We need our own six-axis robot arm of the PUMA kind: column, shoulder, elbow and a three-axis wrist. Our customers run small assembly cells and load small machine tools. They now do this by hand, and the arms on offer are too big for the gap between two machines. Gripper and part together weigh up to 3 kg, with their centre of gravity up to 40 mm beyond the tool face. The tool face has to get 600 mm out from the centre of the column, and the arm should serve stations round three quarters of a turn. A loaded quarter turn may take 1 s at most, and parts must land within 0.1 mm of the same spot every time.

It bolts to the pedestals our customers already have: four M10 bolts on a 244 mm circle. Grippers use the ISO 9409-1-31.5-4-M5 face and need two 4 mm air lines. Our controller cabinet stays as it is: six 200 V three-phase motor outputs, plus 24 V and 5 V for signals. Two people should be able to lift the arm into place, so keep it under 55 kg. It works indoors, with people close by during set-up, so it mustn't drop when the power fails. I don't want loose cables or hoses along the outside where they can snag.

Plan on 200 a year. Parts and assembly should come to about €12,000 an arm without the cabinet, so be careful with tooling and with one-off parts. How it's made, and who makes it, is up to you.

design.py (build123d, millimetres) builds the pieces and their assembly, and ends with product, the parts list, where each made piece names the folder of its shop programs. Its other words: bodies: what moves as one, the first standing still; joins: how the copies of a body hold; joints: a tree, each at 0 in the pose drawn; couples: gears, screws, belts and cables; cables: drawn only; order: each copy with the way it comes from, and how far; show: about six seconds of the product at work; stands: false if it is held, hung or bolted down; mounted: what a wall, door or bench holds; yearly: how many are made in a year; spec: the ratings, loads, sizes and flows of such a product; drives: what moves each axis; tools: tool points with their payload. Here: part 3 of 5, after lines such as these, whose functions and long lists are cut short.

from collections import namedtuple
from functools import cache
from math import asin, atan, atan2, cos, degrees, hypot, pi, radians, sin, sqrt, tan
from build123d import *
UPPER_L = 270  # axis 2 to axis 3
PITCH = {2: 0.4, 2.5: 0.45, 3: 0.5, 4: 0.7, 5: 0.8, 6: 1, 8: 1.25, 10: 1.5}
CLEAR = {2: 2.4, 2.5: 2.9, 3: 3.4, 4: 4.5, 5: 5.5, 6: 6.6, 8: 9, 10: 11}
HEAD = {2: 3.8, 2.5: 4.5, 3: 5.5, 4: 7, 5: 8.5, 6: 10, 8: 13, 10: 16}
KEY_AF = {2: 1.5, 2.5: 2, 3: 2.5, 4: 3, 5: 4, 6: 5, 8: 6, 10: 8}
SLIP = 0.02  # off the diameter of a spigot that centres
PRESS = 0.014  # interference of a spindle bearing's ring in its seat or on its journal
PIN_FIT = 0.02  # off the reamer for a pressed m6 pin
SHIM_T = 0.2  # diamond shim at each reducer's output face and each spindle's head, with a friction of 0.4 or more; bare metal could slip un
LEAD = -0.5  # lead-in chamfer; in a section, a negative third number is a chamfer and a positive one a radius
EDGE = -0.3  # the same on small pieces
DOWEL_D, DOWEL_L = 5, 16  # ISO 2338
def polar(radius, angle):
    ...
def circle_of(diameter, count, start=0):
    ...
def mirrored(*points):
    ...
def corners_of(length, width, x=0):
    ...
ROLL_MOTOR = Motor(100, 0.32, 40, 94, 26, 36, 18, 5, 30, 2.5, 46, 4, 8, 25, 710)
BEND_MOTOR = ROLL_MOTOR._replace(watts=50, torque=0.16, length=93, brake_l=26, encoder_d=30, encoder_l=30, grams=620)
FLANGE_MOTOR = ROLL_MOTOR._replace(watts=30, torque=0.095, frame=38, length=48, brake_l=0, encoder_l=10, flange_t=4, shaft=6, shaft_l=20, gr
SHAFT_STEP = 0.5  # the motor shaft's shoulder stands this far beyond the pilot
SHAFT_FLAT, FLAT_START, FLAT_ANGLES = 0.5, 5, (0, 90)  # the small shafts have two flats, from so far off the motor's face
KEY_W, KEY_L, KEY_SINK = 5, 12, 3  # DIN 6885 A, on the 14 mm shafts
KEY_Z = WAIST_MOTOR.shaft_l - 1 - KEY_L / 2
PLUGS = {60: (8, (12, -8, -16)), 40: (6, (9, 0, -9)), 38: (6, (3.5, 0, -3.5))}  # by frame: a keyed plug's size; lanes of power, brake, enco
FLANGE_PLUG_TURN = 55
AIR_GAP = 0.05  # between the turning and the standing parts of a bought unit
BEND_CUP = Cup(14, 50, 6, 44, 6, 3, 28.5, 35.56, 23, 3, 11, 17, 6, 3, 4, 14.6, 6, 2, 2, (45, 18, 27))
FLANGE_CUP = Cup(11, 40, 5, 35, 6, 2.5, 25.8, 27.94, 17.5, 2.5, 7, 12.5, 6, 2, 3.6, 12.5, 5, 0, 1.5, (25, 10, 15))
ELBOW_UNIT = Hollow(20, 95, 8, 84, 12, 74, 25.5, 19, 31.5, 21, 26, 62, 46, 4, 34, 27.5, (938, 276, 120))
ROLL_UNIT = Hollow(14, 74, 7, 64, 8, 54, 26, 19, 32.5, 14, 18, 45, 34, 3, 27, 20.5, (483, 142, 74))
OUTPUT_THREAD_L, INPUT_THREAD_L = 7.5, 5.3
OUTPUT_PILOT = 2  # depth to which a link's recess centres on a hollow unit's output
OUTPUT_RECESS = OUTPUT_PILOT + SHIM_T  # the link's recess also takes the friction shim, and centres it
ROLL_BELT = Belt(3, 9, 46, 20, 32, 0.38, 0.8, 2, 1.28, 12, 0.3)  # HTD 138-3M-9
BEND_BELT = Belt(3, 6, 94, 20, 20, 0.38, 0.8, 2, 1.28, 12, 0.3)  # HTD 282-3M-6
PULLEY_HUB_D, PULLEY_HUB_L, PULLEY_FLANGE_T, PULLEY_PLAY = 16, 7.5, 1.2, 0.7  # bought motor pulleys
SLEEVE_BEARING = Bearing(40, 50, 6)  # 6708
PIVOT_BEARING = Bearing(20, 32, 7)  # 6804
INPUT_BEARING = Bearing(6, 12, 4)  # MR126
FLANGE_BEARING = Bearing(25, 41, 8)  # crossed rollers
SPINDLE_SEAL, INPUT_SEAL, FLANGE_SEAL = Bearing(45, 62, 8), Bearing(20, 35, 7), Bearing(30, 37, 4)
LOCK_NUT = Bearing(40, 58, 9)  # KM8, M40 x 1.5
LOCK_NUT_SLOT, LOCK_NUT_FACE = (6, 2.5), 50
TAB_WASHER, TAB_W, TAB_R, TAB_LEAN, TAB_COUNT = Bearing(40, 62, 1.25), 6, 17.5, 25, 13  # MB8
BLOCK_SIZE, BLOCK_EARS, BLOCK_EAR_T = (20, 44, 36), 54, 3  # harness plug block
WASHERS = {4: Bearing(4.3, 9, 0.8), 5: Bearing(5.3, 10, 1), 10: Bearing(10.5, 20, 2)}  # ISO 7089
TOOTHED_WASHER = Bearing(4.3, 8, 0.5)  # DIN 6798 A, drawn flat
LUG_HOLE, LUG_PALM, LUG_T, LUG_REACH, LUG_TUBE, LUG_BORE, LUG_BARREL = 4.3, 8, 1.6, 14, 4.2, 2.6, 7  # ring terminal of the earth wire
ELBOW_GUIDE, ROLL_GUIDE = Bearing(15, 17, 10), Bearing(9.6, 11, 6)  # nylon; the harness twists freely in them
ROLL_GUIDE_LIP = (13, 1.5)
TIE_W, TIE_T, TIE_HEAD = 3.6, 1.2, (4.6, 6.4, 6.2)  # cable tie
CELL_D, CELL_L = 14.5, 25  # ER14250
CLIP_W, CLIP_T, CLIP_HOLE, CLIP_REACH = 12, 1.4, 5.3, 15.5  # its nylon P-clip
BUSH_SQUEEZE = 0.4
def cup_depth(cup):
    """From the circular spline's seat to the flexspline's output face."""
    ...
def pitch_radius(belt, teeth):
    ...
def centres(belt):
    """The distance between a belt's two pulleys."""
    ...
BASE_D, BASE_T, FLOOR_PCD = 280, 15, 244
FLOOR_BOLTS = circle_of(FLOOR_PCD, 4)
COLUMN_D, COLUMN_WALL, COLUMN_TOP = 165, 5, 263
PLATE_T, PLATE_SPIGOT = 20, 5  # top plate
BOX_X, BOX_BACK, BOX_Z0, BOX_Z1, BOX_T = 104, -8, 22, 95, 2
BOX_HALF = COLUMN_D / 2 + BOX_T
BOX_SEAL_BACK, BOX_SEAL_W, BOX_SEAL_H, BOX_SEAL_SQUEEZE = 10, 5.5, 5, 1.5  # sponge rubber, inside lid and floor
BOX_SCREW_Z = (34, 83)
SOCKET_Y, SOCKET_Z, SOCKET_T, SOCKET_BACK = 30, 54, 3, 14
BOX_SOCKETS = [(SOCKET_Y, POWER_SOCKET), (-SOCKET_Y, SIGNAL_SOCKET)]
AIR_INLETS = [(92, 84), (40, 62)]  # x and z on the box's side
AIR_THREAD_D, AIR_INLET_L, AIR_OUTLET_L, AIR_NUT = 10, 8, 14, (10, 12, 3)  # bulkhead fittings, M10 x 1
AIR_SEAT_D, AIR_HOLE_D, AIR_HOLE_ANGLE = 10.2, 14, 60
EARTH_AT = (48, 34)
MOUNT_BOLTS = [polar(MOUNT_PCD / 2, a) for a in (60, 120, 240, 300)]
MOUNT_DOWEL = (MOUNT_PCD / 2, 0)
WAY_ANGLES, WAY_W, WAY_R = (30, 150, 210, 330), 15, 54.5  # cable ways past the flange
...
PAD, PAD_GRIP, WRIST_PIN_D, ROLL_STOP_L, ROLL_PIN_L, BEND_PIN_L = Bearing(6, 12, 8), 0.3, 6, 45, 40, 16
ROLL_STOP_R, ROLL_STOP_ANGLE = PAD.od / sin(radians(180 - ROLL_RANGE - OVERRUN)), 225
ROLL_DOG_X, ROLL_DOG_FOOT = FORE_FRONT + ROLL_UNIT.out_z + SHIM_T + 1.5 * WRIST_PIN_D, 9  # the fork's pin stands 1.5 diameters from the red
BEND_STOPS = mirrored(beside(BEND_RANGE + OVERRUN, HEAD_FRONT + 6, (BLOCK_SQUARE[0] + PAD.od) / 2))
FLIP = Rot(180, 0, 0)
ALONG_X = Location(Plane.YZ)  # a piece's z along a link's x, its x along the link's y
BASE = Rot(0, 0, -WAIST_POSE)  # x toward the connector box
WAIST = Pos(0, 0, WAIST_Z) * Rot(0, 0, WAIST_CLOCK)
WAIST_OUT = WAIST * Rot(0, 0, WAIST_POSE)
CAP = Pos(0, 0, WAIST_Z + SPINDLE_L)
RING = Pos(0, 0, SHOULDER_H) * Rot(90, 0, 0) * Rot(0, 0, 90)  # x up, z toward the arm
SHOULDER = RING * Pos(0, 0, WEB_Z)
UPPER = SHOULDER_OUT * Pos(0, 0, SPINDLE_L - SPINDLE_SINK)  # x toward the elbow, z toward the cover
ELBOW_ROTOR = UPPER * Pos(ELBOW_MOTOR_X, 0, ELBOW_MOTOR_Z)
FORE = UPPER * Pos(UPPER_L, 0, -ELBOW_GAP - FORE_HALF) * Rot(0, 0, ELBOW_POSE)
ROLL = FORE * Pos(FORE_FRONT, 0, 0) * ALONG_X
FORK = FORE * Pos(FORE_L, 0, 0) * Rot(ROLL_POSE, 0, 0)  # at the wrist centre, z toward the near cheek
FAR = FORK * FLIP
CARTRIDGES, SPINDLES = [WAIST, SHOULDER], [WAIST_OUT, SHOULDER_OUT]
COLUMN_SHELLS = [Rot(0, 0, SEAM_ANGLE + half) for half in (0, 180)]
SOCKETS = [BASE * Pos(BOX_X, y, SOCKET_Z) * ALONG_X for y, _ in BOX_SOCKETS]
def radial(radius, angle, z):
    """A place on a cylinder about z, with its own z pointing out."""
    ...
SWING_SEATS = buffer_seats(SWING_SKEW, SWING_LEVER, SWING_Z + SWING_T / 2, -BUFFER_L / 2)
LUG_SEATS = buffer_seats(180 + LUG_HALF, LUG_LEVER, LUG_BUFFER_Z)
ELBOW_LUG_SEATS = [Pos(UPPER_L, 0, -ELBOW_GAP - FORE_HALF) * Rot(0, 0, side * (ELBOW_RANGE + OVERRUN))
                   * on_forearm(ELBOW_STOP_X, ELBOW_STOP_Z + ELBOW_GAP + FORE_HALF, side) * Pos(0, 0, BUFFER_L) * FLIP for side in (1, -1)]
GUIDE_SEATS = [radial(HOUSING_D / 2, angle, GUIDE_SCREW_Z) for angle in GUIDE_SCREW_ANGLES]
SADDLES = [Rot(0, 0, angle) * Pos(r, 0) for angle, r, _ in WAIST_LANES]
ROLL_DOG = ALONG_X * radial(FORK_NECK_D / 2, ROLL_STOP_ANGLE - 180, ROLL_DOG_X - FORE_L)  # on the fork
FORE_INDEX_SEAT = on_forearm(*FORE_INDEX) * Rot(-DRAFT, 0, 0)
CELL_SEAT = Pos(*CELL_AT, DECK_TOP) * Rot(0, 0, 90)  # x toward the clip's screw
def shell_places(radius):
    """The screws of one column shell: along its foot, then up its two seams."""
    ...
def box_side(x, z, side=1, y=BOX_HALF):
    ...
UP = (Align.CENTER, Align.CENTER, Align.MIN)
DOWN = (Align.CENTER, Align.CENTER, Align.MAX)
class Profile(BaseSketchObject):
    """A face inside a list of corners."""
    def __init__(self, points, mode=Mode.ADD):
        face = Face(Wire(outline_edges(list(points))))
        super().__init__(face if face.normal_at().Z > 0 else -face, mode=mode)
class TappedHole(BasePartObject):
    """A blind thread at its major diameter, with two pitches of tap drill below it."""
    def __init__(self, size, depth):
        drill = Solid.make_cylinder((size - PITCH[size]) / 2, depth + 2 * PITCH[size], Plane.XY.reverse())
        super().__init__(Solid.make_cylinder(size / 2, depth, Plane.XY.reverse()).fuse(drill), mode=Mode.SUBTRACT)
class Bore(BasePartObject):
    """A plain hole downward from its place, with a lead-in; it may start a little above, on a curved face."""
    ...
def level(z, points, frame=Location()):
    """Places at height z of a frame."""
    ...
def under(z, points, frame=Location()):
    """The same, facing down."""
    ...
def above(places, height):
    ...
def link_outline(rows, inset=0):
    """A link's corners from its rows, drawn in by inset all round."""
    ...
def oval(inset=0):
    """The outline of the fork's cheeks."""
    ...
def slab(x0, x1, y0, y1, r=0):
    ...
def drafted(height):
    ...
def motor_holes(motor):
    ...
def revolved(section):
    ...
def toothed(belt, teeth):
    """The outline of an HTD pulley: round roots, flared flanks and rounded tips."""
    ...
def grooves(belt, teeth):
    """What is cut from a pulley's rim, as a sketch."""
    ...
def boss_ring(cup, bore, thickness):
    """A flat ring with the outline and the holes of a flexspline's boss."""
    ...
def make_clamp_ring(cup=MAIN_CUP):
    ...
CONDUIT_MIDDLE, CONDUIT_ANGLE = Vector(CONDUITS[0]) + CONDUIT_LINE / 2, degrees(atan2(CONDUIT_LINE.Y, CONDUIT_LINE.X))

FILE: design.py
def make_elbow_bridge():
    top, t, leg = BRIDGE_TOP, BRIDGE_T, BRIDGE_R - BRIDGE_LEG_T
    with BuildPart() as bridge:
        with BuildSketch(Plane.XZ):
            Profile([(FUNNEL_R, FUNNEL_END, 1), (FUNNEL_R, top, FUNNEL_BEND), (BRIDGE_R, top, 2), (BRIDGE_R, top - t),
                     (FUNNEL_R + t, top - t, FUNNEL_BEND - t), (FUNNEL_R + t, FUNNEL_END)])
        revolve(axis=Axis.Z)
        for x, y in BRIDGE_SCREWS:
            with BuildSketch(Plane.XZ.rotated((0, 0, degrees(atan2(y, x))))):
                Profile([(leg, DECK_TOP), (BRIDGE_FOOT_R, DECK_TOP), (BRIDGE_FOOT_R, DECK_TOP + BRIDGE_LEG_T), (BRIDGE_R, DECK_TOP + BRIDGE_LEG_T, 2),
                         (BRIDGE_R, top - t), (leg, top - t)])
            extrude(amount=BRIDGE_LEG_W / 2, both=True)
        with Locations(*level(DECK_TOP + BRIDGE_LEG_T, BRIDGE_SCREWS)):
            Bore(CLEAR[4], BRIDGE_LEG_T)
    return bridge.part


def make_cable_tube(outside, bore, length):
    with BuildPart() as tube:
        with BuildSketch():
            Circle(outside / 2)
            Circle(bore / 2, mode=Mode.SUBTRACT)
        extrude(amount=length)
    return tube.part


def make_elbow_tube():
    return revolved(ELBOW_TUBE_SECTION)


# ---------------------------------------------------------------- forearm

FORE_BLOCK_HOLES = mirrored((FORE_BLOCK_X, BLOCK_EARS / 2))
FORE_FLOOR_Z = FORE_HALF - FORE_FLOOR
ROLL_PAD = slab(ROLL_MOTOR_X - ROLL_FOOT_L + 2, ROLL_MOTOR_X, ROLL_BRACKET_Y[0] + 2, ROLL_BRACKET_Y[1] - 2, 5)


def forearm_room(stock=0):
    """The hollow of the forearm, less its posts and pads; stock stands on their machined tops."""
    rim, back = FORE_RIM - stock, FORE_FRONT_WALL - FORE_WALL
    (x0, y0, _), (x1, y1, _) = FORE_ROWS[:2]
    rows = [(x0 - back, y0 + back * (y1 - y0) / (x0 - x1), FORE_WALL + 2 * CAST_FILLET), *FORE_ROWS[1:]]
    with BuildPart() as room:
        with BuildSketch(Plane.XY.offset(rim)):
            Profile(link_outline(rows, FORE_WALL - drafted(stock)))
        extrude(amount=FORE_FLOOR_Z - rim, taper=DRAFT)
        fillet(room.edges().group_by(Axis.Z)[-1], CAST_FILLET)
        with BuildSketch(Plane.XY.offset(FORE_FLOOR_Z)):
            with Locations(*FORE_SCREWS[2:]):
                Circle(FORE_POST_D / 2 + drafted(FORE_FLOOR_Z - rim))
        extrude(amount=rim - FORE_FLOOR_Z, taper=DRAFT, mode=Mode.SUBTRACT)
        with BuildSketch(Plane.XY.offset(FORE_FLOOR_Z)):
            Circle(FORE_BOSS_D / 2)
            Profile(ROLL_PAD)
            with Locations(*FORE_BLOCK_HOLES):
                Circle(6)
        extrude(amount=FORE_PAD_Z - stock - FORE_FLOOR_Z, taper=2 * DRAFT, mode=Mode.SUBTRACT)
    return room.part


def forearm_outside(stock=0):
    """The forearm as one solid, drafted from its rim; its front is milled square later."""
    rim = FORE_RIM - stock
    with BuildPart() as forearm:
        with BuildSketch(Plane.XY.offset(rim)):
            Profile(link_outline([(FORE_FRONT + FORE_FRONT_STOCK, FORE_ROWS[0][1], 3), *FORE_ROWS[1:]], -drafted(stock)))
        extrude(amount=FORE_HALF - rim, taper=DRAFT)
        fillet(forearm.edges().group_by(Axis.Z)[-1], 1.5)
    return forearm.part


def make_forearm():
    with BuildPart() as forearm:
        add(forearm_outside())
        add(forearm_room(), mode=Mode.SUBTRACT)
        split(bisect_by=Plane.YZ.offset(FORE_FRONT), keep=Keep.BOTTOM)
        with Locations((0, 0, FORE_HALF)):
            Bore(ELBOW_UNIT.out_d + SLIP, OUTPUT_RECESS, lead=0.5)
            Bore(COLLAR_SEAT_D, OUTPUT_PILOT + COLLAR_SINK)
            Bore(ELBOW_TUBE[0] + 0.05, FORE_HALF - FORE_PAD_Z)
            with Locations(*circle_of(ELBOW_UNIT.out_pcd, 8)):
                Bore(CLEAR[ELBOW_UNIT.out_screw], FORE_HALF - FORE_PAD_Z)
            with Locations(*ELBOW_DOGS):
                Bore(4, FORE_FLOOR)  # M4
        with Locations(Pos(FORE_FRONT, 0, 0) * ALONG_X):
            Bore(ROLL_UNIT.body, FORE_FRONT_WALL + 2, lead=0.5)
            with Locations(*ROLL_BOLTS):
                Bore(3, FORE_FRONT_WALL + 2)  # M3
            with Locations(polar(ROLL_STOP_R, ROLL_STOP_ANGLE)):
                Bore(WRIST_PIN_D - PIN_FIT, FORE_FRONT_WALL + 2)
            with Locations((MASTER_Y, 0)):
                Bore(MASTER_D, MASTER_DEPTH)
        with BuildSketch(Plane.XY.offset(FORE_RIM)):
            Profile(slab(*ROLL_RELIEF_X, *ROLL_RELIEF_Y, ROLL_RELIEF_R))
        extrude(amount=ROLL_RELIEF_Z - FORE_RIM, mode=Mode.SUBTRACT)
        with Locations(FORE_INDEX_SEAT):
            Bore(3, FORE_WALL + 1, above=1)  # M3
        with Locations(*under(FORE_RIM, FORE_SCREWS)):
            TappedHole(3, 7)
        with Locations(*under(FORE_PAD_Z, ROLL_FOOT_SCREWS)):
            TappedHole(4, 6.5)
        with Locations(*under(FORE_PAD_Z, FORE_BLOCK_HOLES)):
            TappedHole(3, 6)
    return forearm.part


def make_forearm_cover():
    with BuildPart() as cover:
        with BuildSketch(Plane.XY.offset(-FORE_HALF)):
            Profile(link_outline(FORE_ROWS))
            with Locations(*FORE_SCREWS):
                Circle(CLEAR[3] / 2, mode=Mode.SUBTRACT)
            with Locations(*AIR_OUTLETS):
                Circle(AIR_SEAT_D / 2, mode=Mode.SUBTRACT)
        extrude(amount=FORE_COVER_T)
    return cover.part

ROLL_MOTOR_HOLES = [(ROLL_MOTOR_AT[0] + y, ROLL_MOTOR_AT[1] + z) for y, z in motor_holes(ROLL_MOTOR)]


def roll_bracket_face():
    """The upright of the roll bracket, in y and z, as far as its bend."""
    (y, z), half, (left, right) = ROLL_MOTOR_AT, ROLL_MOTOR.frame / 2, ROLL_BRACKET_Y
    bend, inner = FORE_PAD_Z - 2 * ROLL_BRACKET_T, ROLL_TUBE[0] / 2 + ROLL_TRAVEL / 2  # the inner edge stays outside the line of the tube
    return [(left, bend), (left, ROLL_BRACKET_BAR, 3), (inner, ROLL_BRACKET_BAR, 3), (inner, -ROLL_TUBE[0] / 2, 10), (y - half - 3, z - half, 3),
            (y + half, z - half, 3), (y + half, ROLL_BRACKET_BAR, 3), (right + 8, bend - 2, 3), (right, bend - 2), (right, bend)]


def make_roll_bracket():
    t, x, (left, right) = ROLL_BRACKET_T, ROLL_MOTOR_X, ROLL_BRACKET_Y
    with BuildPart() as bracket:
        with BuildSketch(Plane.YZ.offset(x)):
            Profile(roll_bracket_face())
            with Locations(ROLL_MOTOR_AT):
                Circle(ROLL_MOTOR.pilot / 2 + 0.15, mode=Mode.SUBTRACT)
            with Locations(*ROLL_MOTOR_HOLES):
                Circle(ROLL_MOTOR.screw / 2, mode=Mode.SUBTRACT)  # M4
        extrude(amount=t)
        with BuildSketch(Plane.XZ.offset(-right)):
            Profile([(x, FORE_PAD_Z - 3 * t), (x + t, FORE_PAD_Z - 3 * t), (x + t, FORE_PAD_Z, 2 * t), (x - ROLL_FOOT_L, FORE_PAD_Z),
                     (x - ROLL_FOOT_L, FORE_PAD_Z - t), (x, FORE_PAD_Z - t, t)])
        extrude(amount=right - left)
        with BuildSketch(Plane.XY.offset(FORE_PAD_Z)):
            with Locations(*ROLL_FOOT_SCREWS):
                SlotCenterToCenter(ROLL_TRAVEL, CLEAR[4], rotation=90)
        extrude(amount=-t, mode=Mode.SUBTRACT)
    return bracket.part


def make_roll_pulley():
    with BuildPart() as pulley:
        with BuildSketch(Plane.XZ):
            Profile(ROLL_PULLEY_SECTION)
        revolve(axis=Axis.Z)
        extrude(Pos(0, 0, ROLL_PULLEY_L) * grooves(ROLL_BELT, ROLL_BELT.large), amount=1 - ROLL_PULLEY_L, mode=Mode.SUBTRACT)
        with Locations(*level(ROLL_PULLEY_L, circle_of(ROLL_UNIT.in_pcd, 6))):
            Bore(CLEAR[3], ROLL_PULLEY_L)
    return pulley.part


def make_roll_tube():
    return make_cable_tube(*ROLL_TUBE)


# ---------------------------------------------------------------- wrist

ROOM_HALF = FORK_R - FORK_RIM
BEND_MOTOR_HOLES = [(BEND_MOTOR_X + x, y) for x, y in motor_holes(BEND_MOTOR)]


def fork_outside(stock=0):
    """Cheeks, root and neck of the fork as one solid; stock stands on the cheeks' outer faces and the neck's end."""
    with BuildPart() as fork:
        with BuildSketch(Plane.XY.offset(FAR_FACE - stock)):
            Profile(oval())
        extrude(amount=NEAR_FACE - FAR_FACE + 2 * stock)
        with BuildSketch(Plane.YZ.offset(FORK_SEAT - OUTPUT_PILOT - stock)):
            Circle(FORK_NECK_D / 2)
        extrude(amount=FORK_BACK + FORK_ROUND - FORK_SEAT)
    return fork.part


def make_fork():
    with BuildPart() as fork:
        add(fork_outside())
        with BuildSketch(Plane.XZ):  # between the cheeks
            Profile(slab(FORK_ROOT, 2 * FORK_R, -FORK_GAP, FORK_GAP, 4))
        extrude(amount=FORK_R, both=True, mode=Mode.SUBTRACT)
        with BuildSketch(Plane.XY.offset(BEND_MOTOR_Z)):  # the motor goes in through the near cheek
            Profile(slab(ROOM_BACK, ROOM_FRONT, -ROOM_HALF, ROOM_HALF, ROOM_ROUND))
        extrude(amount=NEAR_FACE - BEND_MOTOR_Z, mode=Mode.SUBTRACT)
        with BuildSketch(Plane.XY.offset(-FORK_GAP)):  # its room is open toward the head
            Profile(slab(ROOM_BACK + ROOM_ROUND, 0, -ROOM_HALF, ROOM_HALF))
        extrude(amount=2 * FORK_GAP, mode=Mode.SUBTRACT)
        with BuildSketch(Plane.XY.offset(CHEEK_FLOOR)):  # way for the flange motor's leads
            Profile(oval(FORK_RIM))
        extrude(amount=NEAR_FACE - CHEEK_FLOOR, mode=Mode.SUBTRACT)
        with Locations((0, 0, CHEEK_FLOOR)):
            Bore(PIVOT_D, CHEEK_FLOOR, lead=0.5)
            with Locations(*PIVOT_BOLTS):
                Bore(3, CHEEK_FLOOR)  # M3
        with Locations(*level(NEAR_FACE, NEAR_SCREWS), *under(FAR_FACE, FAR_SCREWS[2:])):
            TappedHole(2.5, 7)
        with Locations(Pos(0, 0, FAR_FACE) * FLIP):
            Bore(SLEEVE_D, -FAR_FACE, lead=0.5)
            with Locations(*SLEEVE_BOLTS):
                Bore(3, -FAR_FACE)  # M3
            with Locations(*FAR_SCREWS[:2]):
                Bore(2.5, -FAR_FACE)  # M2.5
            with Locations(*BEND_STOPS):
                Bore(WRIST_PIN_D - PIN_FIT, -FAR_FACE)
        with Locations(ROLL_DOG):
            Bore(WRIST_PIN_D - PIN_FIT, FORK_NECK_D / 2 - ROLL_DOG_FOOT)
        with BuildSketch(Plane.XY.offset(FAR_FACE)):  # slots to tighten the belt
            with Locations((BEND_MOTOR_X, 0)):
                SlotCenterToCenter(BEND_TRAVEL, BEND_MOTOR.pilot + 0.2)
            with Locations(*BEND_MOTOR_HOLES):
                SlotCenterToCenter(BEND_TRAVEL, CLEAR[BEND_MOTOR.screw])
        extrude(amount=BEND_MOTOR_Z - FAR_FACE, mode=Mode.SUBTRACT)
        with Locations(Pos(FORK_SEAT - OUTPUT_PILOT, 0, 0) * ALONG_X * FLIP):
            Bore(ROLL_UNIT.out_d + SLIP, OUTPUT_RECESS, lead=0.5)
            Bore(ROLL_TUBE[0] + 0.05, ROOM_BACK - FORK_SEAT + 2 * OUTPUT_PILOT)
            with Locations(*FORK_BOLTS):
                Bore(CLEAR[ROLL_UNIT.out_screw], ROOM_BACK - FORK_SEAT + 2 * OUTPUT_PILOT)
    return fork.part


def make_near_cover():
    with BuildPart() as cover:
        with BuildSketch():
            Profile(oval())
        extrude(amount=OVAL_T)
        chamfer(cover.edges().group_by(Axis.Z)[-1], 0.5)
        Cylinder(BOSS_D / 2, OVAL_T + BOSS_H, align=UP)
        fillet(cover.edges().group_by(Axis.Z)[-1], 2)
        with Locations(FLIP):
            Bore(BOSS_D - 2 * OVAL_T, OVAL_T + BOSS_H - OVAL_WALL)
        with Locations((BEND_MOTOR_X, 0, OVAL_T)):
            Bore(GROMMET_D, OVAL_T)
        with Locations(*level(OVAL_T, NEAR_SCREWS)):
            Bore(CLEAR[2.5], OVAL_T)
    return cover.part


def belt_case(inset=0):
    r = BELT_CASE_R - inset
    return slab(BEND_MOTOR_X - r, r, -r, r, r)


def far_cover_room():
    """The wide, shallow part of the far cover's hollow, as a sketch."""
    inner, narrow = FORK_R - OVAL_WALL - 0.5, FORK_R - FAR_POST_D
    with BuildSketch() as room:
        Circle(inner)
        Profile(oval(FORK_R - narrow))
    return room.sketch


def make_far_cover():
    ledge, top = FAR_FACE - FAR_LEDGE, FAR_FACE - FAR_TOP
    with BuildPart() as cover:
        with BuildSketch():
            Profile(oval())
        extrude(amount=ledge)
        chamfer(cover.edges().group_by(Axis.Z)[-1], 0.5)
        with BuildSketch():
            Profile(belt_case())
        extrude(amount=top)
        fillet(cover.edges().group_by(Axis.Z)[-1], 2)
        extrude(far_cover_room(), amount=ledge - OVAL_WALL, mode=Mode.SUBTRACT)
        with BuildSketch():
            Profile(belt_case(OVAL_WALL))
        extrude(amount=top - OVAL_WALL, mode=Mode.SUBTRACT)
        with Locations(*level(ledge, FAR_SCREWS)):
            Bore(CLEAR[2.5], ledge)
    return cover.part


def make_bend_sleeve():
    with BuildPart() as sleeve:
        with BuildSketch(Plane.XZ):
            Profile(SLEEVE_SECTION)
        revolve(axis=Axis.Z)
        with Locations(*level(SLEEVE_FLANGE_T - FAR_FACE, SLEEVE_BOLTS)):
            Bore(CLEAR[3], SLEEVE_FLANGE_T)
        with Locations(*level(BEND_SEAT, circle_of(BEND_CUP.pcd, BEND_CUP.count))):
            Bore(BEND_CUP.screw, BEND_SEAT - SLEEVE_SHOULDER)  # M3
    return sleeve.part


def make_input_cover():
    with BuildPart() as cover:
        with BuildSketch(Plane.XZ):
            Profile(INPUT_COVER_SECTION)
        revolve(axis=Axis.Z)
        with Locations(*level(INPUT_COVER_Z + INPUT_COVER_T, circle_of(BEND_CUP.pcd, BEND_CUP.count))):
            Bore(CLEAR[BEND_CUP.screw], INPUT_COVER_T)
    return cover.part


def keyway(shaft, width, length, sink, z):
    """A keyway on the +y side of a shaft along z, as a solid."""
    with BuildPart() as slot:
        with BuildSketch(Plane.ZX.offset(shaft / 2 - sink)):
            with Locations((z, 0)):
                SlotOverall(length, width)
        extrude(amount=width)
    return slot.part


def make_bend_shaft():
    with BuildPart() as shaft:
        with BuildSketch(Plane.XZ):
            Profile(BEND_SHAFT_SECTION)
            Profile(slab(TAIL_R, BEND_CUP.shaft, BEND_SHOULDER_Z - BEND_RELIEF_W, BEND_SHOULDER_Z), mode=Mode.SUBTRACT)  # run-out of the M5
        revolve(axis=Axis.Z)
        extrude(Pos(0, 0, BEND_PULLEY_Z) * grooves(BEND_BELT, BEND_BELT.large), amount=BEND_PULLEY_L, mode=Mode.SUBTRACT)
        add(keyway(BEND_CUP.shaft, BEND_CUP.key, BEND_KEY_L, BEND_KEY_SINK, BEND_KEY_Z), mode=Mode.SUBTRACT)
    return shaft.part


def make_bend_clamp():
    with BuildPart() as clamp:
        with BuildSketch(Plane.XZ):
            Profile(BEND_CLAMP_SECTION)
        revolve(axis=Axis.Z)
        with Locations(*level(BEND_CUP.clamp_t, circle_of(BEND_CUP.boss_pcd, BEND_CUP.boss_count))):
            Bore(CLEAR[BEND_CUP.boss_screw], BEND_CUP.clamp_t)
    return clamp.part


def make_pivot():
    with BuildPart() as pivot:
        with BuildSketch(Plane.XZ):
            Profile(PIVOT_SECTION)
        revolve(axis=Axis.Z)
        with Locations(*level(CHEEK_FLOOR + PIVOT_FLANGE_T, PIVOT_BOLTS)):
            Bore(CLEAR[3], PIVOT_FLANGE_T)
    return pivot.part


HEAD_TOP = Location(Plane.XZ.offset(HEAD_HALF))  # looks out of the lid's face; its y is the head's z


def make_head():
    with BuildPart() as head:
        with BuildSketch(Plane.XY.offset(HEAD_FAR)):
            Profile(slab(HEAD_BACK, HEAD_FRONT, -HEAD_HALF, HEAD_HALF))
        extrude(amount=HEAD_NEAR - HEAD_FAR)
        with BuildSketch(Plane.YZ.offset(HEAD_FRONT)):  # centres the front block
            Circle((FLANGE_CUP.od - SLIP) / 2)
            Circle(HUB_ROOM_D / 2, mode=Mode.SUBTRACT)
        extrude(amount=HEAD_SPIGOT_H)
        chamfer(head.faces().sort_by(Axis.X)[-1].outer_wire().edges(), 0.3)
        with BuildSketch(Plane(HEAD_TOP)):
            Profile(slab(*POCKET_X, *POCKET_Z, POCKET_R))
        extrude(amount=-HEAD_HALF - POCKET_FLOOR, mode=Mode.SUBTRACT)
        with BuildSketch(Plane(HEAD_TOP)):
            Profile(slab(HEAD_BACK, 0, LEAD_WAY_Z - LEAD_WAY_W / 2, LEAD_WAY_Z + LEAD_WAY_W / 2))
        extrude(amount=-HEAD_HALF - LEAD_WAY_FLOOR, mode=Mode.SUBTRACT)
        with Locations(*level(0, LID_SCREWS, HEAD_TOP)):
            TappedHole(2.5, 5.5)
        with Locations((0, 0, HEAD_NEAR)):
            Bore(PIVOT_BEARING.od - PRESS, PIVOT_BEARING.w, lead=0.5)
            Bore(PIVOT_WAY_D, HEAD_NEAR - POCKET_Z[1] + 2)
        with Locations(Pos(0, 0, HEAD_FAR) * FLIP):
            Bore(SLEEVE_BEARING.od - PRESS, SLEEVE_BEARING.w, lead=0.5)
            Bore(HEAD_SHOULDER_D, SLEEVE_BEARING.w + 0.5)
            Bore(HEAD_CUP_D, HEAD_CUP_Z - HEAD_FAR)
        with Locations(Pos(0, 0, HEAD_CUP_Z) * FLIP):
            Bore(BEND_CUP.bore, POCKET_Z[0] - HEAD_CUP_Z, lead=0.3)
            with Locations(*circle_of(BEND_CUP.boss_pcd, BEND_CUP.boss_count)):
                Bore(BEND_CUP.boss_screw, POCKET_Z[0] - HEAD_CUP_Z + 2)  # M3
        with Locations(Pos(HEAD_BACK, 0, 0) * ALONG_X * FLIP):
            Bore(FLANGE_MOTOR.pilot, FLANGE_MOTOR.pilot_h + 0.5, lead=0.3)
            Bore(TUNNEL_D, POCKET_X[0] + POCKET_R - HEAD_BACK)
            with Locations(*motor_holes(FLANGE_MOTOR)):
                TappedHole(FLANGE_MOTOR.screw, 7)
        with Locations(Pos(HEAD_FRONT, 0, 0) * ALONG_X):
            Bore(INPUT_SEAT_D, INPUT_BEARING.w, lead=0.3)
            Bore(INPUT_BEARING.od - 2, HEAD_FRONT - POCKET_X[1] + POCKET_R)
            with Locations(*NOSE_BOLTS):
                TappedHole(4, 8.5)
    return head.part


def make_head_lid():
    with BuildPart() as lid:
        with BuildSketch():
            Profile(slab(HEAD_BACK, HEAD_FRONT, -HEAD_NEAR, HEAD_NEAR, 1.5))
            with Locations(*LID_SCREWS):
                Circle(CLEAR[2.5] / 2, mode=Mode.SUBTRACT)
        extrude(amount=LID_T)
    return lid.part


def chamfered_square(width, height, cut):
    return slab(-width / 2, width / 2, -height / 2, height / 2, -cut)


def make_front_block():
    with BuildPart() as block:
        with BuildSketch(Plane.XY.offset(HEAD_FRONT)):
            Profile(chamfered_square(*BLOCK_SQUARE, BLOCK_CHAMFER))
        extrude(amount=BLOCK_END - HEAD_FRONT)
        with Locations((0, 0, BLOCK_END)):  # clamps the crossed roller bearing's outer ring
            Cylinder((FLANGE_BEARING.od - SLIP) / 2, FLANGE_BEARING_X - BLOCK_END, align=UP)
        chamfer(block.edges().group_by(Axis.Z)[-1], 0.3)
        with Locations(*under(HEAD_FRONT, [(0, 0)])):
            Bore(FLANGE_CUP.od, FLANGE_CUP_X - HEAD_FRONT, lead=0.5)
            Bore(FLANGE_CUP_ROOM_D, FLANGE_BEARING_X - HEAD_FRONT)
        with Locations((0, 0, FLANGE_BEARING_X)):
            Bore(BLOCK_SPIGOT_BORE, FLANGE_BEARING_X - BLOCK_END + 1)
        with Locations(*under(FLANGE_CUP_X, circle_of(FLANGE_CUP.pcd, FLANGE_CUP.count))):
            TappedHole(FLANGE_CUP.screw, 6)
        with Locations(*level(BLOCK_END, NOSE_BOLTS)):
            Bore(CLEAR[4], BLOCK_END - HEAD_FRONT)
    return block.part


def make_front_plate():
    with BuildPart() as plate:
        with BuildSketch(Plane.XY.offset(BLOCK_END)):
            Profile(chamfered_square(*NOSE_SQUARE, NOSE_CHAMFER))
        extrude(amount=NOSE_END - BLOCK_END)
        with Locations(*under(BLOCK_END, [(0, 0)])):
            Bore(FLANGE_BEARING.od, FLANGE_BEARING_STOP - BLOCK_END, lead=0.5)
        with Locations((0, 0, NOSE_END)):
            Bore(FLANGE_SEAL.od, FLANGE_SEAL.w, lead=0.3)
            Bore(NOSE_LIP_D, NOSE_END - BLOCK_END)
            with Locations(*NOSE_BOLTS):
                Bore(CLEAR[4], NOSE_END - BLOCK_END)
                Bore(HEAD[4] + 1, NOSE_SINK)
    return plate.part


def make_flange_shaft():
    with BuildPart() as shaft:
        with BuildSketch(Plane.XZ):
            Profile(FLANGE_SHAFT_SECTION)
        revolve(axis=Axis.Z)
        with Locations(*under(COUPLING_X[0], [(0, 0)])):
            Bore(FLANGE_MOTOR.shaft + SLIP, COUPLING_DEPTH)
        with Locations(radial(COUPLING_D / 2, 0, COUPLING_SCREW_X)):
            Bore(COUPLING_SCREW, COUPLING_D / 2)  # M2.5
        with Locations(radial(FLANGE_CUP.shaft / 2, 180, FLAT_X)):
            Box(FLANGE_CUP.shaft, FLAT_W, SHAFT_FLAT, align=DOWN, mode=Mode.SUBTRACT)
    return shaft.part


def make_flange_hub():
    with BuildPart() as hub:
        with BuildSketch(Plane.XZ):
            Profile(HUB_SECTION)
        revolve(axis=Axis.Z)
        with Locations(*level(FLANGE_BEARING_X, circle_of(FLANGE_CUP.boss_pcd, FLANGE_CUP.boss_count))):
            Bore(CLEAR[FLANGE_CUP.boss_screw], FLANGE_BEARING_X - HUB_X)
    return hub.part


def make_flange_clamp():
    return make_clamp_ring(FLANGE_CUP)


def make_tool_flange():
    with BuildPart() as flange:
        with BuildSketch(Plane.XZ):
            Profile(TOOL_SECTION)
        revolve(axis=Axis.Z)
        with Locations(*under(TOOL_FOOT, [(0, 0)])):
            Bore(HUB_PILOT_D, HUB_PILOT_H + 2)
            with Locations(*circle_of(FLANGE_CUP.boss_pcd, FLANGE_CUP.boss_count)):
                TappedHole(FLANGE_CUP.boss_screw, 5.5)
        with Locations(*level(TOOL_X, circle_of(TOOL_PCD, 4, 45))):
            TappedHole(5, 6.5)
        with Locations((TOOL_PCD / 2, 0, TOOL_X)):
            Bore(DOWEL_D, 6)
    return flange.part


# ---------------------------------------------------------------- bought parts


def ring_of(size):
    """A washer, shim or tube, standing on z = 0."""
    return make_cable_tube(size.od, size.bore, size.w)


def stator_end(motor):
    return motor.brake_l + motor.encoder_l - motor.length


def plug_places(motor):
    """The middles of a motor's power, brake and encoder plugs."""
    size, lanes = PLUGS[motor.frame]
    heights = stator_end(motor) + size / 2, stator_end(motor) - motor.brake_l / 2, motor.encoder_l - motor.length - size / 2 - 1
    turn = Rot(0, 0, FLANGE_PLUG_TURN if motor == FLANGE_MOTOR else 0)
    return [turn * Pos(lane, (motor.frame + size) / 2, z) for lane, z in zip(lanes, heights)]


def motor_plug(motor, which):
    size = PLUGS[motor.frame][0]
    with BuildPart() as plug:
        with Locations(plug_places(motor)[which] * Pos(0, size / 2, 0)):
            Box(size, size + motor.frame / 4, size, align=(Align.CENTER, Align.MAX, Align.CENTER))
    return plug.part


def motor_case(motor):
    """A motor's cross-section, notched for its screws, as a sketch."""
    with BuildSketch() as case:
        if motor == FLANGE_MOTOR:
            Circle(motor.frame / 2)
        else:
            Rectangle(motor.frame, motor.frame)
            with PolarLocations(motor.pcd / 2 + 2, 4, start_angle=45):
                Circle(HEAD[motor.screw] / 2 + 2.5, mode=Mode.SUBTRACT)
    return case.sketch


def rotor_section(motor, gap=0):
    journal, core, tail = motor.shaft / 2 + 1.5 + gap, motor.frame / 4 + gap, 4 - motor.length - gap
    front, back = -motor.flange_t - 4 + gap, stator_end(motor) + 6 - gap
    return [(0, tail), (journal, tail), (journal, back), (core, back), (core, front), (journal, front),
            (journal, motor.pilot_h + SHAFT_STEP), (0, motor.pilot_h + SHAFT_STEP)]


def make_motor_stator(motor):
    with BuildPart() as stator:
        with BuildSketch():
            if motor == FLANGE_MOTOR:
                SlotCenterToCenter(motor.pcd, HEAD[motor.screw] + 2)
            else:
                RectangleRounded(motor.frame, motor.frame, 1 if motor.frame < 60 else 3)
        extrude(amount=-motor.flange_t)
        extrude(motor_case(motor), amount=stator_end(motor))
        Cylinder(motor.pilot / 2, motor.pilot_h, align=UP)
        add(motor_plug(motor, 0))
        with Locations(*motor_holes(motor)):
            Bore(motor.screw if motor == BEND_MOTOR else CLEAR[motor.screw], motor.flange_t)
        add(revolved(rotor_section(motor, AIR_GAP)), mode=Mode.SUBTRACT)
    return stator.part


def make_motor_brake(motor):
    with BuildPart() as brake:
        extrude(Pos(0, 0, stator_end(motor)) * motor_case(motor), amount=-motor.brake_l)
        add(motor_plug(motor, 1))
        add(revolved(rotor_section(motor, AIR_GAP)), mode=Mode.SUBTRACT)
    return brake.part


def make_motor_encoder(motor):
    with BuildPart() as encoder:
        with BuildSketch(Plane.XZ):
            Profile([(0, -motor.length), (motor.encoder_d / 2, -motor.length, 3), (motor.encoder_d / 2, motor.encoder_l - motor.length),
                     (0, motor.encoder_l - motor.length)])
        revolve(axis=Axis.Z)
        add(motor_plug(motor, 2))
        add(revolved(rotor_section(motor, AIR_GAP)), mode=Mode.SUBTRACT)
    return encoder.part


def make_motor_rotor(motor):
    """The large shafts have a keyway and an end thread, the small ones two flats."""
    with BuildPart() as rotor:
        add(revolved(rotor_section(motor)))
        Cylinder(motor.shaft / 2, motor.shaft_l, align=UP)
        chamfer(rotor.edges().group_by(Axis.Z)[-1], 0.4)
        if motor.frame == 60:
            add(keyway(motor.shaft, KEY_W, KEY_L, KEY_SINK, KEY_Z), mode=Mode.SUBTRACT)
            with Locations((0, 0, motor.shaft_l)):
                Bore(5, KEY_L)
        else:
            with Locations(*[radial(motor.shaft / 2 - SHAFT_FLAT, angle, FLAT_START) for angle in FLAT_ANGLES]):
                Box(motor.shaft, motor.shaft_l, 1, align=(Align.CENTER, Align.MIN, Align.MIN), mode=Mode.SUBTRACT)
    return rotor.part


def make_key(shaft, width, length, sink, z):
    return keyway(shaft, width, length, sink, z)


def make_circular_spline(cup):
    with BuildPart() as ring:
        with BuildSketch(Plane.XZ):
            Profile([(0.501 * cup.pd, 0), (cup.od / 2, 0, EDGE), (cup.od / 2, cup.w, EDGE), (0.501 * cup.pd, cup.w)])
        revolve(axis=Axis.Z)
        with Locations(*level(cup.w, circle_of(cup.pcd, cup.count))):
            Bore(CLEAR[cup.screw], cup.w)
    return ring.part


def make_flexspline(cup):
    r, t, low, boss = 0.4965 * cup.pd, 0.018 * cup.pd, -cup_depth(cup), cup.boss / 2
    with BuildPart() as flexspline:
        with BuildSketch(Plane.XZ):
            Profile([(cup.bore / 2, low), (boss, low), (boss, low + t / 2), (r, low + t / 2, 2 * t), (r, cup.w), (r - t, cup.w),
                     (r - t, low + 1.5 * t, t), (boss, low + 1.5 * t), (boss, low + cup.boss_t), (cup.bore / 2, low + cup.boss_t)])
        revolve(axis=Axis.Z)
        with Locations(*level(low + cup.boss_t, circle_of(cup.boss_pcd, cup.boss_count))):
            Bore(CLEAR[cup.boss_screw], cup.boss_t)
    return flexspline.part


GENERATOR_SCREW = radial(FLANGE_CUP.hub / 2, 0, FLANGE_CUP.w + FLANGE_CUP.hub_h / 2)


def make_friction_shim(cup):
    return boss_ring(cup, cup.bore, SHIM_T)


def make_wave_generator(cup):
    rim, race, top = 0.4785 * cup.pd - AIR_GAP, 0.41 * cup.pd, cup.w + cup.hub_h
    with BuildPart() as generator:
        with BuildSketch(Plane.XZ):
            Profile([(cup.shaft / 2, 0), (rim, 0, EDGE), (rim, cup.w - 0.3), (race + 1, cup.w - 0.3), (race + 1, cup.w - 1), (race - 1, cup.w - 1),
                     (race - 1, cup.w - 0.3), (cup.hub / 2, cup.w - 0.3), (cup.hub / 2, top), (cup.shaft / 2, top)])
        revolve(axis=Axis.Z)
        if cup.key:
            Box(cup.key, cup.shaft / 2 + cup.key / 2, top, align=(Align.CENTER, Align.MIN, Align.MIN), mode=Mode.SUBTRACT)
        else:
            with Locations(GENERATOR_SCREW):
                Bore(2, cup.hub / 2)
    return generator.part


def make_unit_housing(unit):
    shaft, output, body, top = unit.shaft / 2 + AIR_GAP, unit.out_d / 2 + AIR_GAP, unit.body / 2, unit.out_z - 4
    with BuildPart() as housing:
        with BuildSketch(Plane.XZ):
            Profile([(shaft, -unit.depth), (body, -unit.depth, LEAD), (body, 0), (unit.od / 2, 0), (unit.od / 2, unit.flange_t), (body, unit.flange_t),
                     (body, top, LEAD), (output, top), (output, 2), (shaft, 2)])
        revolve(axis=Axis.Z)
        with Locations(*level(unit.flange_t, circle_of(unit.pcd, unit.count, 180 / unit.count))):
            Bore(CLEAR[3], unit.flange_t)
    return housing.part


def make_unit_output(unit):
    with BuildPart() as output:
        with BuildSketch(Plane.XZ):
            Profile([(unit.shaft / 2 + AIR_GAP, 2 + AIR_GAP), (unit.out_d / 2, 2 + AIR_GAP), (unit.out_d / 2, unit.out_z, EDGE),
                     (unit.shaft / 2 + AIR_GAP, unit.out_z)])
        revolve(axis=Axis.Z)
        with Locations(*level(unit.out_z, circle_of(unit.out_pcd, 8))):
            Bore(unit.out_screw, OUTPUT_THREAD_L)
    return output.part


def make_output_shim(unit, size):
    with BuildPart() as shim:
        with BuildSketch(Plane.XY.offset(unit.out_z)):
            Circle(size.od / 2)
            Circle(size.bore / 2, mode=Mode.SUBTRACT)
            with Locations(*circle_of(unit.out_pcd, 8)):
                Circle(CLEAR[unit.out_screw] / 2, mode=Mode.SUBTRACT)
        extrude(amount=size.w)
    return shim.part


def make_spindle_shim():
    with BuildPart() as shim:
        with BuildSketch():
            Circle(SPINDLE_SHIM.od / 2)
            Circle(SPINDLE_SHIM.bore / 2, mode=Mode.SUBTRACT)
            with Locations(*SPINDLE_BOLTS):
                Circle(CLEAR[6] / 2, mode=Mode.SUBTRACT)
            with Locations(SPINDLE_DOWEL):
                Circle(CLEAR[DOWEL_D] / 2, mode=Mode.SUBTRACT)
        extrude(amount=SPINDLE_SHIM.w)
    return shim.part


def make_unit_input(unit):
    neck = -unit.depth - AIR_GAP
    with BuildPart() as shaft:
        with BuildSketch(Plane.XZ):
            Profile([(unit.bore / 2, -unit.in_z), (unit.in_d / 2, -unit.in_z, EDGE), (unit.in_d / 2, neck), (unit.shaft / 2, neck),
                     (unit.shaft / 2, unit.out_z - 1), (unit.bore / 2, unit.out_z - 1)])
        revolve(axis=Axis.Z)
        with Locations(*under(-unit.in_z, circle_of(unit.in_pcd, 6))):
            Bore(3, INPUT_THREAD_L)
    return shaft.part


def on_belt(belt, along, out):
    """The point so far along a belt from the back of its small pulley, and so far outside its pitch line."""
    small, large, span = pitch_radius(belt, belt.small), pitch_radius(belt, belt.large), centres(belt)
    lean, length = asin((large - small) / span), belt.pitch * belt.teeth
    along %= length
    side, along = (1, along) if along <= length / 2 else (-1, length - along)
    past = along - small * (pi / 2 - lean)
    if past < 0:
        x, y = polar(small + out, 180 - degrees(along / small))
    elif past < span * cos(lean):
        x, y = past * cos(lean) - (small + out) * sin(lean), past * sin(lean) + (small + out) * cos(lean)
    else:
        x, y = polar(large + out, degrees((length / 2 - along) / large))
        x += span
    return x, side * y


def make_belt(belt):
    """The small pulley stands at the origin, the large one on +x."""
    half, tip = 0.45 * belt.groove_d, -belt.land - 0.9 * belt.groove_depth
    small, large = (pitch_radius(belt, teeth) + belt.back for teeth in (belt.small, belt.large))
    lean = degrees(asin((large - small) / centres(belt)))
    (x0, y0), (x1, y1) = polar(small, 90 + lean), polar(large, 90 + lean)
    x1 += centres(belt)
    inside = []
    for middle in (k * belt.pitch for k in range(belt.teeth)):
        start, end, following = (on_belt(belt, middle + step, -belt.land) for step in (-half, half, belt.pitch - half))
        inside += [Edge.make_three_point_arc(start, on_belt(belt, middle, tip), end), Edge.make_line(end, following)]
    with BuildPart() as loop:
        with BuildLine() as back:
            Line((x0, y0), (x1, y1))
            ThreePointArc((x1, y1), (centres(belt) + large, 0), (x1, -y1))
            Line((x1, -y1), (x0, -y0))
            ThreePointArc((x0, -y0), (-small, 0), (x0, y0))
        extrude(Face(back.wire(), [Wire(inside)]), amount=belt.width, dir=(0, 0, 1))
    return loop.part


# the middle of each belt, from its motor's face
ELBOW_BELT_H = ELBOW_BELT_Z - ELBOW_MOTOR_Z
ROLL_BELT_H = FORE_FRONT - ROLL_UNIT.in_z - (ROLL_PULLEY_L + 1) / 2 - ROLL_MOTOR_X
BEND_BELT_H = BEND_PULLEY_Z + BEND_PULLEY_L / 2 + BEND_MOTOR_Z


def pulley_screws(belt, height):
    return [radial(PULLEY_HUB_D / 2, angle, height - belt.width / 2 - PULLEY_PLAY - PULLEY_FLANGE_T - PULLEY_HUB_L / 2) for angle in FLAT_ANGLES]

def make_motor_pulley(belt, motor, height):
    """A flanged pulley in its place on the motor's shaft: keyed between shoulder and end washer, or with a set screw on each flat."""
    face, radius = belt.width / 2 + PULLEY_PLAY, pitch_radius(belt, belt.small)
    with BuildPart() as pulley:
        with BuildSketch(Plane.XY.offset(height)):
            Profile(toothed(belt, belt.small))
        extrude(amount=face, both=True)
        with Locations((0, 0, height + face), (0, 0, height - face - PULLEY_FLANGE_T)):
            Cylinder(radius + 2, PULLEY_FLANGE_T, align=UP)
        if motor.frame == 60:
            with Locations((0, 0, motor.pilot_h + SHAFT_STEP)):
                Cylinder(motor.shaft + 2, motor.shaft_l - motor.pilot_h, align=UP)
            Box(KEY_W, (motor.shaft + KEY_W) / 2, 2 * motor.shaft_l, align=(Align.CENTER, Align.MIN, Align.MIN), mode=Mode.SUBTRACT)
        else:
            with Locations((0, 0, height - face - PULLEY_FLANGE_T)):
                Cylinder(PULLEY_HUB_D / 2, PULLEY_HUB_L, align=DOWN)
            with Locations(*pulley_screws(belt, height)):
                Bore(3, PULLEY_HUB_D / 2)
        Cylinder(motor.shaft / 2, 2 * motor.shaft_l, align=UP, mode=Mode.SUBTRACT)
    return pulley.part


def race(bearing):
    return 0.15 * (bearing.od - bearing.bore)


def make_inner_ring(bearing):
    bore, outside = bearing.bore / 2, bearing.bore / 2 + race(bearing)
    return revolved([(bore, 0, -0.2), (outside, 0), (outside, bearing.w), (bore, bearing.w, -0.2)])


def make_outer_ring(bearing):
    """With its balls and shields, as one piece."""
    od, w = bearing.od / 2, bearing.w
    inside, land = bearing.bore / 2 + race(bearing) + AIR_GAP, od - race(bearing)
    return revolved([(inside, 0.4), (land, 0.4), (land, 0), (od, 0, -0.2), (od, w, -0.2), (land, w), (land, w - 0.4), (inside, w - 0.4)])


def make_seal(seal):
    """A lip seal, its air side on z = 0."""
    r, h, w = seal.bore / 2, (seal.od - seal.bore) / 2, seal.w
    shape = [(0.25, 0), (1, 0), (1, 1), (0.75, 1), (0.75, 0.3), (0.45, 0.3), (0.45, 0.9), (0.2, 0.9), (0, 0.75), (0, 0.65), (0.25, 0.3)]
    return revolved([(r + a * h, b * w) for a, b in shape])


def make_lock_nut():
    bore, od, w = LOCK_NUT.bore / 2, LOCK_NUT.od / 2, LOCK_NUT.w
    with BuildPart() as nut:
        with BuildSketch(Plane.XZ):
            Profile([(bore, 0), (od, 0, LEAD), (od, w - 2.3), (LOCK_NUT_FACE / 2, w), (bore, w)])
        revolve(axis=Axis.Z)
        with PolarLocations(od, 4):
            Box(2 * LOCK_NUT_SLOT[1], LOCK_NUT_SLOT[0], w, align=UP, mode=Mode.SUBTRACT)
    return nut.part


def make_tab_washer():
    """It lies on z = 0. Its tongue stands in the spindle's keyway, and one of its tabs is bent into a slot of the nut."""
    bore, face, od, t = TAB_WASHER.bore / 2, LOCK_NUT_FACE / 2, TAB_WASHER.od / 2, TAB_WASHER.w
    drop, tab, slot_floor = (od - face) * tan(radians(TAB_LEAN)), LOCK_NUT_SLOT[0] - 0.5, LOCK_NUT.od / 2 - LOCK_NUT_SLOT[1]
    with BuildPart() as washer:
        with BuildSketch(Plane.XZ):
            Profile([(bore, 0), (face, 0), (od, -drop), (od, t - drop), (face, t), (bore, t)])
        revolve(axis=Axis.Z)
        with BuildSketch(Plane.XY.offset(t)):
            Circle(od + 1)
            Circle(face + 0.5, mode=Mode.SUBTRACT)
            with PolarLocations(face, TAB_COUNT):
                Rectangle(2 * (od - face), tab, mode=Mode.SUBTRACT)
            with Locations((slot_floor + t, 0)):
                Rectangle(od - face, 2 * tab, align=(Align.MIN, Align.CENTER))
        extrude(amount=-t - drop, mode=Mode.SUBTRACT)
        with Locations((slot_floor, 0, -t / 2)):
            Box(t, tab, drop + t, align=(Align.MIN, Align.CENTER, Align.MAX))
        with BuildSketch():
            Profile(slab(TAB_R, face - 1, -TAB_W / 2, TAB_W / 2, 1.8))
        extrude(amount=t)
    return washer.part


def make_buffer():
    """Urethane on a steel foot with a stud."""
    stud = BUFFER_STUD / 2
    return revolved([(0, -BUFFER_STUD_L), (stud, -BUFFER_STUD_L, LEAD), (stud, 0), (BUFFER_D / 2, 0), (BUFFER_D / 2, BUFFER_L, 2), (0, BUFFER_L)])


def make_toothed_washer():
    with BuildPart() as washer:
        add(ring_of(TOOTHED_WASHER))
        with PolarLocations(TOOTHED_WASHER.od / 2, 11):
            Box(2, 0.5, TOOTHED_WASHER.w, align=UP, mode=Mode.SUBTRACT)
    return washer.part


def make_box_seal():
    r = COLUMN_D / 2 - BOX_SEAL_SQUEEZE
    with BuildPart() as seal:
        with BuildSketch():
            Circle(r + BOX_SEAL_W)
            Circle(r, mode=Mode.SUBTRACT)
            Profile(slab(BOX_SEAL_BACK, BOX_X, BOX_T - BOX_HALF, BOX_HALF - BOX_T), mode=Mode.INTERSECT)
        extrude(amount=BOX_SEAL_H)
    return seal.part


def make_roll_guide():
    """It goes into the tube along +z; its mouth is rounded."""
    bore, seat, (lip_d, lip_t) = ROLL_GUIDE.bore / 2, ROLL_GUIDE.od / 2 - SLIP, ROLL_GUIDE_LIP
    return revolved([(bore, -lip_t, 1.2), (lip_d / 2, -lip_t), (lip_d / 2, 0), (seat, 0), (seat, ROLL_GUIDE.w), (bore, ROLL_GUIDE.w, EDGE)])


def make_cable_tie():
    """Drawn tight round z, its head toward +x and its tail cut off."""
    with BuildPart() as tie:
        Cylinder(CONDUIT_D / 2 + TIE_T, TIE_W)
        with Locations((CONDUIT_D / 2 + 0.1, 0)):
            Box(*TIE_HEAD, align=(Align.MIN, Align.CENTER, Align.CENTER))
        Cylinder(CONDUIT_D / 2, TIE_W, mode=Mode.SUBTRACT)
    return tie.part


CELL_AXIS = Pos(0, 0, CLIP_T + CELL_D / 2) * Rot(-90, 0, 0)


def make_cell_clip():
    """Its loop lies along y on z = 0, and its two legs are screwed down at +x."""
    with BuildPart() as clip:
        with BuildSketch(Plane.XZ):
            Profile(slab(0, CLIP_REACH + CLIP_W / 2, 0, 2 * CLIP_T))
            with Locations((0, CLIP_T + CELL_D / 2)):
                Circle(CELL_D / 2 + CLIP_T)
                Circle(CELL_D / 2, mode=Mode.SUBTRACT)
        extrude(amount=CLIP_W / 2, both=True)
        with Locations((CLIP_REACH, 0, 2 * CLIP_T)):
            Bore(CLIP_HOLE, 2 * CLIP_T)
    return clip.part


def make_pin(diameter, length):
    return revolved([(0, 0), (diameter / 2, 0, LEAD), (diameter / 2, length, LEAD), (0, length)])


def make_nut(size, across, height):
    with BuildPart() as nut:
        with BuildSketch():
            RegularPolygon(across / 2, 6, major_radius=False)
            Circle(size / 2, mode=Mode.SUBTRACT)
        extrude(amount=height)
    return nut.part


SOCKET_HEAD, BUTTON_HEAD, SET_SCREW = "ISO4762", "ISO7380", "ISO4026"
BUTTON = {2.5: (4.7, 1.5, 1.5), 3: (5.7, 1.65, 2), 4: (7.6, 2.2, 2.5)}  # diameter, height, key


@cache
def make_screw(standard, size, length):
    shank = [(0, -length), (size / 2, -length, -0.6 * PITCH[size]), (size / 2, 0)]
    with BuildPart() as screw:
        if standard == SOCKET_HEAD:
            top, key = size, KEY_AF[size]
            add(revolved(shank + [(HEAD[size] / 2, 0), (HEAD[size] / 2, top, -0.1 * size), (0, top)]))
        elif standard == BUTTON_HEAD:
            diameter, top, key = BUTTON[size]
            add(revolved(shank + [(diameter / 2, 0), (diameter / 2, 0.15 * top), (0.35 * diameter, top, top), (0, top)]))
        else:
            top, key = 0, size / 2
            add(revolved(shank + [(0, 0)]))
        with BuildSketch(Plane.XY.offset(top)):
            RegularPolygon(key / 2, 6, major_radius=False)
        extrude(amount=-0.55 * (top or key), mode=Mode.SUBTRACT)
    return screw.part


STANDOFF_STUD, STANDOFF_THREAD = 6, 5


def make_standoff():
    with BuildPart() as standoff:
        with BuildSketch():
            RegularPolygon(HEAD[3] / 2, 6, major_radius=False)
        extrude(amount=STANDOFF_L)
        Cylinder(3 / 2, STANDOFF_STUD, align=DOWN)
        with Locations((0, 0, STANDOFF_L)):
            Bore(3, STANDOFF_THREAD)
    return standoff.part


def make_plug_block():
    length, width, height = BLOCK_SIZE
    with BuildPart() as block:
        with BuildSketch():
            SlotCenterToCenter(BLOCK_EARS, 9, rotation=90)
            with Locations(*mirrored((0, BLOCK_EARS / 2))):
                Circle(CLEAR[3] / 2, mode=Mode.SUBTRACT)
        extrude(amount=BLOCK_EAR_T)
        with BuildSketch():
            RectangleRounded(length, width, 2)
        extrude(amount=height)
    return block.part


def make_socket(size):
    with BuildPart() as socket:
        with BuildSketch():
            RectangleRounded(size.square, size.square, 4)
            with GridLocations(size.holes, size.holes, 2, 2):
                Circle(CLEAR[3] / 2, mode=Mode.SUBTRACT)
        extrude(amount=SOCKET_T)
        Cylinder(size.d / 2, SOCKET_BACK, align=DOWN)
        Cylinder(size.d / 2 + 1.7, SOCKET_T + SOCKET_BACK, align=UP)
        with Locations((0, 0, SOCKET_T + SOCKET_BACK)):
            Bore(size.d - 2, SOCKET_BACK - 2, lead=0.5)
        with Locations((0, size.d / 2 - 1, 0)):  # key
            Box(2, 3, SOCKET_T + SOCKET_BACK - 1, align=UP)
    return socket.part


def make_earth_lug():
    with BuildPart() as lug:
        with BuildSketch():
            with Locations(((LUG_REACH - LUG_BARREL - LUG_PALM / 2 + 1) / 2, 0)):
                RectangleRounded(LUG_REACH - LUG_BARREL + LUG_PALM / 2 + 1, LUG_PALM, 3)
            Circle(LUG_HOLE / 2, mode=Mode.SUBTRACT)
        extrude(amount=LUG_T)
        with Locations(Pos(LUG_REACH, 0, LUG_TUBE / 2 + 0.1) * ALONG_X):
            Cylinder(LUG_TUBE / 2, LUG_BARREL, align=DOWN)
            Bore(LUG_BORE, LUG_BARREL - 1)
    return lug.part


def make_air_elbow():
    """A bulkhead elbow: one 4 mm tube is pushed into its thread from below, the other in from +x."""
    with BuildPart() as elbow:
        with BuildSketch():
            RegularPolygon(AIR_NUT[1] / 2, 6, major_radius=False)
        extrude(amount=4)
        Cylinder(AIR_THREAD_D / 2, AIR_INLET_L, align=DOWN)
        with Locations((0, 0, 4)):
            Cylinder(5, 13.5, align=UP)
        with Locations(Pos(0, 0, 12) * ALONG_X):
            Cylinder(4.8, 18.5, align=UP)
        with Locations(Pos(18.5, 0, 12) * ALONG_X):
            Bore(4, 18.5)
        with Locations((0, 0, 12)):
            Bore(4, 12 + AIR_INLET_L)
    return elbow.part


def make_air_outlet():
    """A bulkhead union for 4 mm tube, M10 x 1."""
    with BuildPart() as union:
        add(make_nut(4, AIR_NUT[1], 4))
        with BuildSketch():
            Circle(AIR_THREAD_D / 2)
            Circle(2, mode=Mode.SUBTRACT)
        extrude(amount=-AIR_OUTLET_L)
    return union.part


def make_arm_bush():
    with BuildPart() as bush:
        with BuildSketch():
            SlotOverall(*[size + BUSH_SQUEEZE for size in ARM_WAY_SIZE])
            SlotOverall(*ARM_BUSH_BORE, mode=Mode.SUBTRACT)
        extrude(amount=ARM_FLOOR)
    return bush.part


def make_grommet():
    bore, hole, lip, t = BEND_MOTOR.encoder_d / 2, GROMMET_D / 2, GROMMET_D / 2 + 3.5, 2
    return revolved([(bore, -t), (lip, -t, 1), (lip, 0), (hole, 0), (hole, OVAL_T), (lip, OVAL_T), (lip, OVAL_T + t, 1), (bore, OVAL_T + t)])


# ---------------------------------------------------------------- where the screws and small parts stand

Screws = namedtuple("Screws", "standard size length places")  # places: by the body that carries them


def on_cartridges(places):
    return {body: [at * place for place in places] for body, at in zip(("base", "shoulder"), CARTRIDGES)}


def on_spindles(places):
    return {body: [at * place for place in places] for body, at in zip(("shoulder", "upper arm"), SPINDLES)}


def clamp_face(cup):
    """The face of a flexspline's clamp ring that its screws bear on."""
    return cup.boss_t + cup.clamp_t - cup_depth(cup)


def output_face(cup):
    return Pos(0, 0, -cup_depth(cup)) * FLIP


def cup_screws(cup, frame):
    return level(clamp_face(cup), circle_of(cup.boss_pcd, cup.boss_count), frame)


SENSOR_SEATS = [at * radial(HOUSING_D / 2, 0, z) for at, limit in zip(CARTRIDGES, (WAIST_LIMIT_Z, SHOULDER_LIMIT_Z))
                for z in (ORIGIN_Z, limit)] + level(DECK_TOP, ELBOW_SENSORS, UPPER)
SENSORS = [at * Pos(0, 0, SENSOR_FACE_R - HOUSING_D / 2) for at in SENSOR_SEATS[:4]] + level(-SENSOR_PROUD, ELBOW_SENSORS, UPPER)
DOWELS = ([at * Pos(*MOUNT_DOWEL, -DOWEL_L / 2) for at in CARTRIDGES] + [at * Pos(*SPINDLE_DOWEL, SPINDLE_L - DOWEL_L / 2) for at in SPINDLES]
          + [CAP * Pos(*NECK_DOWEL, STEP_TOP - DOWEL_L / 2)])
BUFFERS = [frame * at for frame, seats in ((WAIST_OUT, SWING_SEATS), (SHOULDER, LUG_SEATS), (UPPER, ELBOW_LUG_SEATS)) for at in seats]
ROLL_STOP = ROLL * Pos(*polar(ROLL_STOP_R, ROLL_STOP_ANGLE), -FORE_FRONT_WALL)
ROLL_PIN = FORK * ROLL_DOG * Pos(0, 0, ROLL_DOG_FOOT - FORK_NECK_D / 2)
BEND_PINS = level(FAR_FACE, BEND_STOPS, FORK)
PADS = (above([ROLL_STOP], FORE_FRONT_WALL + ROLL_DOG_X - FORE_FRONT - PAD.w / 2) + above([ROLL_PIN], ROLL_STOP_R - ROLL_DOG_FOOT - PAD.w / 2)
        + above(BEND_PINS, BEND_PIN_L - PAD.w))
NUT_SEATS = [at * Rot(0, 0, NUT_KEYWAY_ANGLE) * Pos(0, 0, LOWER_BEARING_Z - TAB_WASHER.w) for at in SPINDLES]
GUIDE_SLEEVES = [at * seat for at in CARTRIDGES for seat in GUIDE_SEATS]
HARNESS_BUSHES = level(2 - PLATE_T, [polar(WAY_R, angle) for angle, _, _ in WAIST_LANES], WAIST)
TIES = ([WAIST * at * Pos(0, 0, SADDLE_TIE_Z) * Rot(0, 0, -90) for at in SADDLES]
        + [CAP * Pos(*at, CONDUIT_TIE_Z) * Rot(0, 0, CONDUIT_ANGLE + half) for at, half in zip(CONDUITS, (0, 180))])
SOCKET_SCREWS = [place for at, (_, size) in zip(SOCKETS, BOX_SOCKETS) for place in level(SOCKET_T, corners_of(size.holes, size.holes), at)]
BOX_SCREWS = [BASE * box_side(0, z, side) for side in (1, -1) for z in BOX_SCREW_Z]
BRIDGE, CELL_CLIP = UPPER * Pos(UPPER_L, 0), UPPER * CELL_SEAT
SLIDE_WASHERS = level(SLIDE_T, SLIDE_BOLTS, ELBOW_ROTOR)
SLOT_WASHERS = under(FORE_PAD_Z - ROLL_BRACKET_T, ROLL_FOOT_SCREWS, FORE) + under(FAR_FACE, BEND_MOTOR_HOLES, FORK) + [BASE * box_side(*EARTH_AT)]
FLOOR_WASHERS = level(BASE_T, FLOOR_BOLTS, BASE)
BEND_END = FAR * Pos(0, 0, BEND_SEAT) * FLIP
AIR_ELBOWS = [BASE * box_side(*at) * Rot(0, 0, 90) for at in AIR_INLETS]
EARTH_STUD = BASE * box_side(*EARTH_AT, y=BOX_HALF - BOX_T) * FLIP
EARTH_LUG = EARTH_STUD * Pos(0, 0, TOOTHED_WASHER.w)
AIR_UNIONS = under(-FORE_HALF, AIR_OUTLETS, FORE)


SCREWS = {
    # the floor bolts are M10 x 45 and go 28 deep into anchors; they are drawn down to the floor only
    "Floor bolt": Screws(SOCKET_HEAD, 10, BASE_T + WASHERS[10].w, {"base": above(FLOOR_WASHERS, WASHERS[10].w)}),
    "Box screw": Screws(BUTTON_HEAD, 4, 8, {"base": above(BOX_SCREWS, TOOTHED_WASHER.w)}),
    "Earth screw": Screws(BUTTON_HEAD, 4, 10, {"base": above(SLOT_WASHERS[4:], WASHERS[4].w)}),
    "Socket screw": Screws(BUTTON_HEAD, 3, 8, {"base": SOCKET_SCREWS}),
    "Shell screw": Screws(BUTTON_HEAD, 3, 5, {"base": [at * place for at in COLUMN_SHELLS for place in shell_places(COLUMN_D / 2)]}),
    "Column screw": Screws(SOCKET_HEAD, 8, 30, {"base": under(-PLATE_T, MOUNT_BOLTS, WAIST)}),
    "Mount screw": Screws(SOCKET_HEAD, 8, 25, {"shoulder": under(-WEB_T, MOUNT_BOLTS, SHOULDER)}),
    "Guide screw": Screws(BUTTON_HEAD, 4, 10, on_cartridges(above(GUIDE_SEATS, GUIDE_T))),
    "Index screw": Screws(BUTTON_HEAD, 3, 5, {"shoulder": [CAP * radial(CAP_D / 2, *CAP_INDEX), RING * radial(RING_D / 2, *RING_INDEX)],
                                              "forearm": [FORE * FORE_INDEX_SEAT]}),
    "Ring screw": Screws(SOCKET_HEAD, 4, 20, on_cartridges(under(RING_END_Z, RING_BOLTS))),
    "Plate screw": Screws(SOCKET_HEAD, 4, 40, on_cartridges(under(MOTOR_Z, PLATE_BOLTS))),
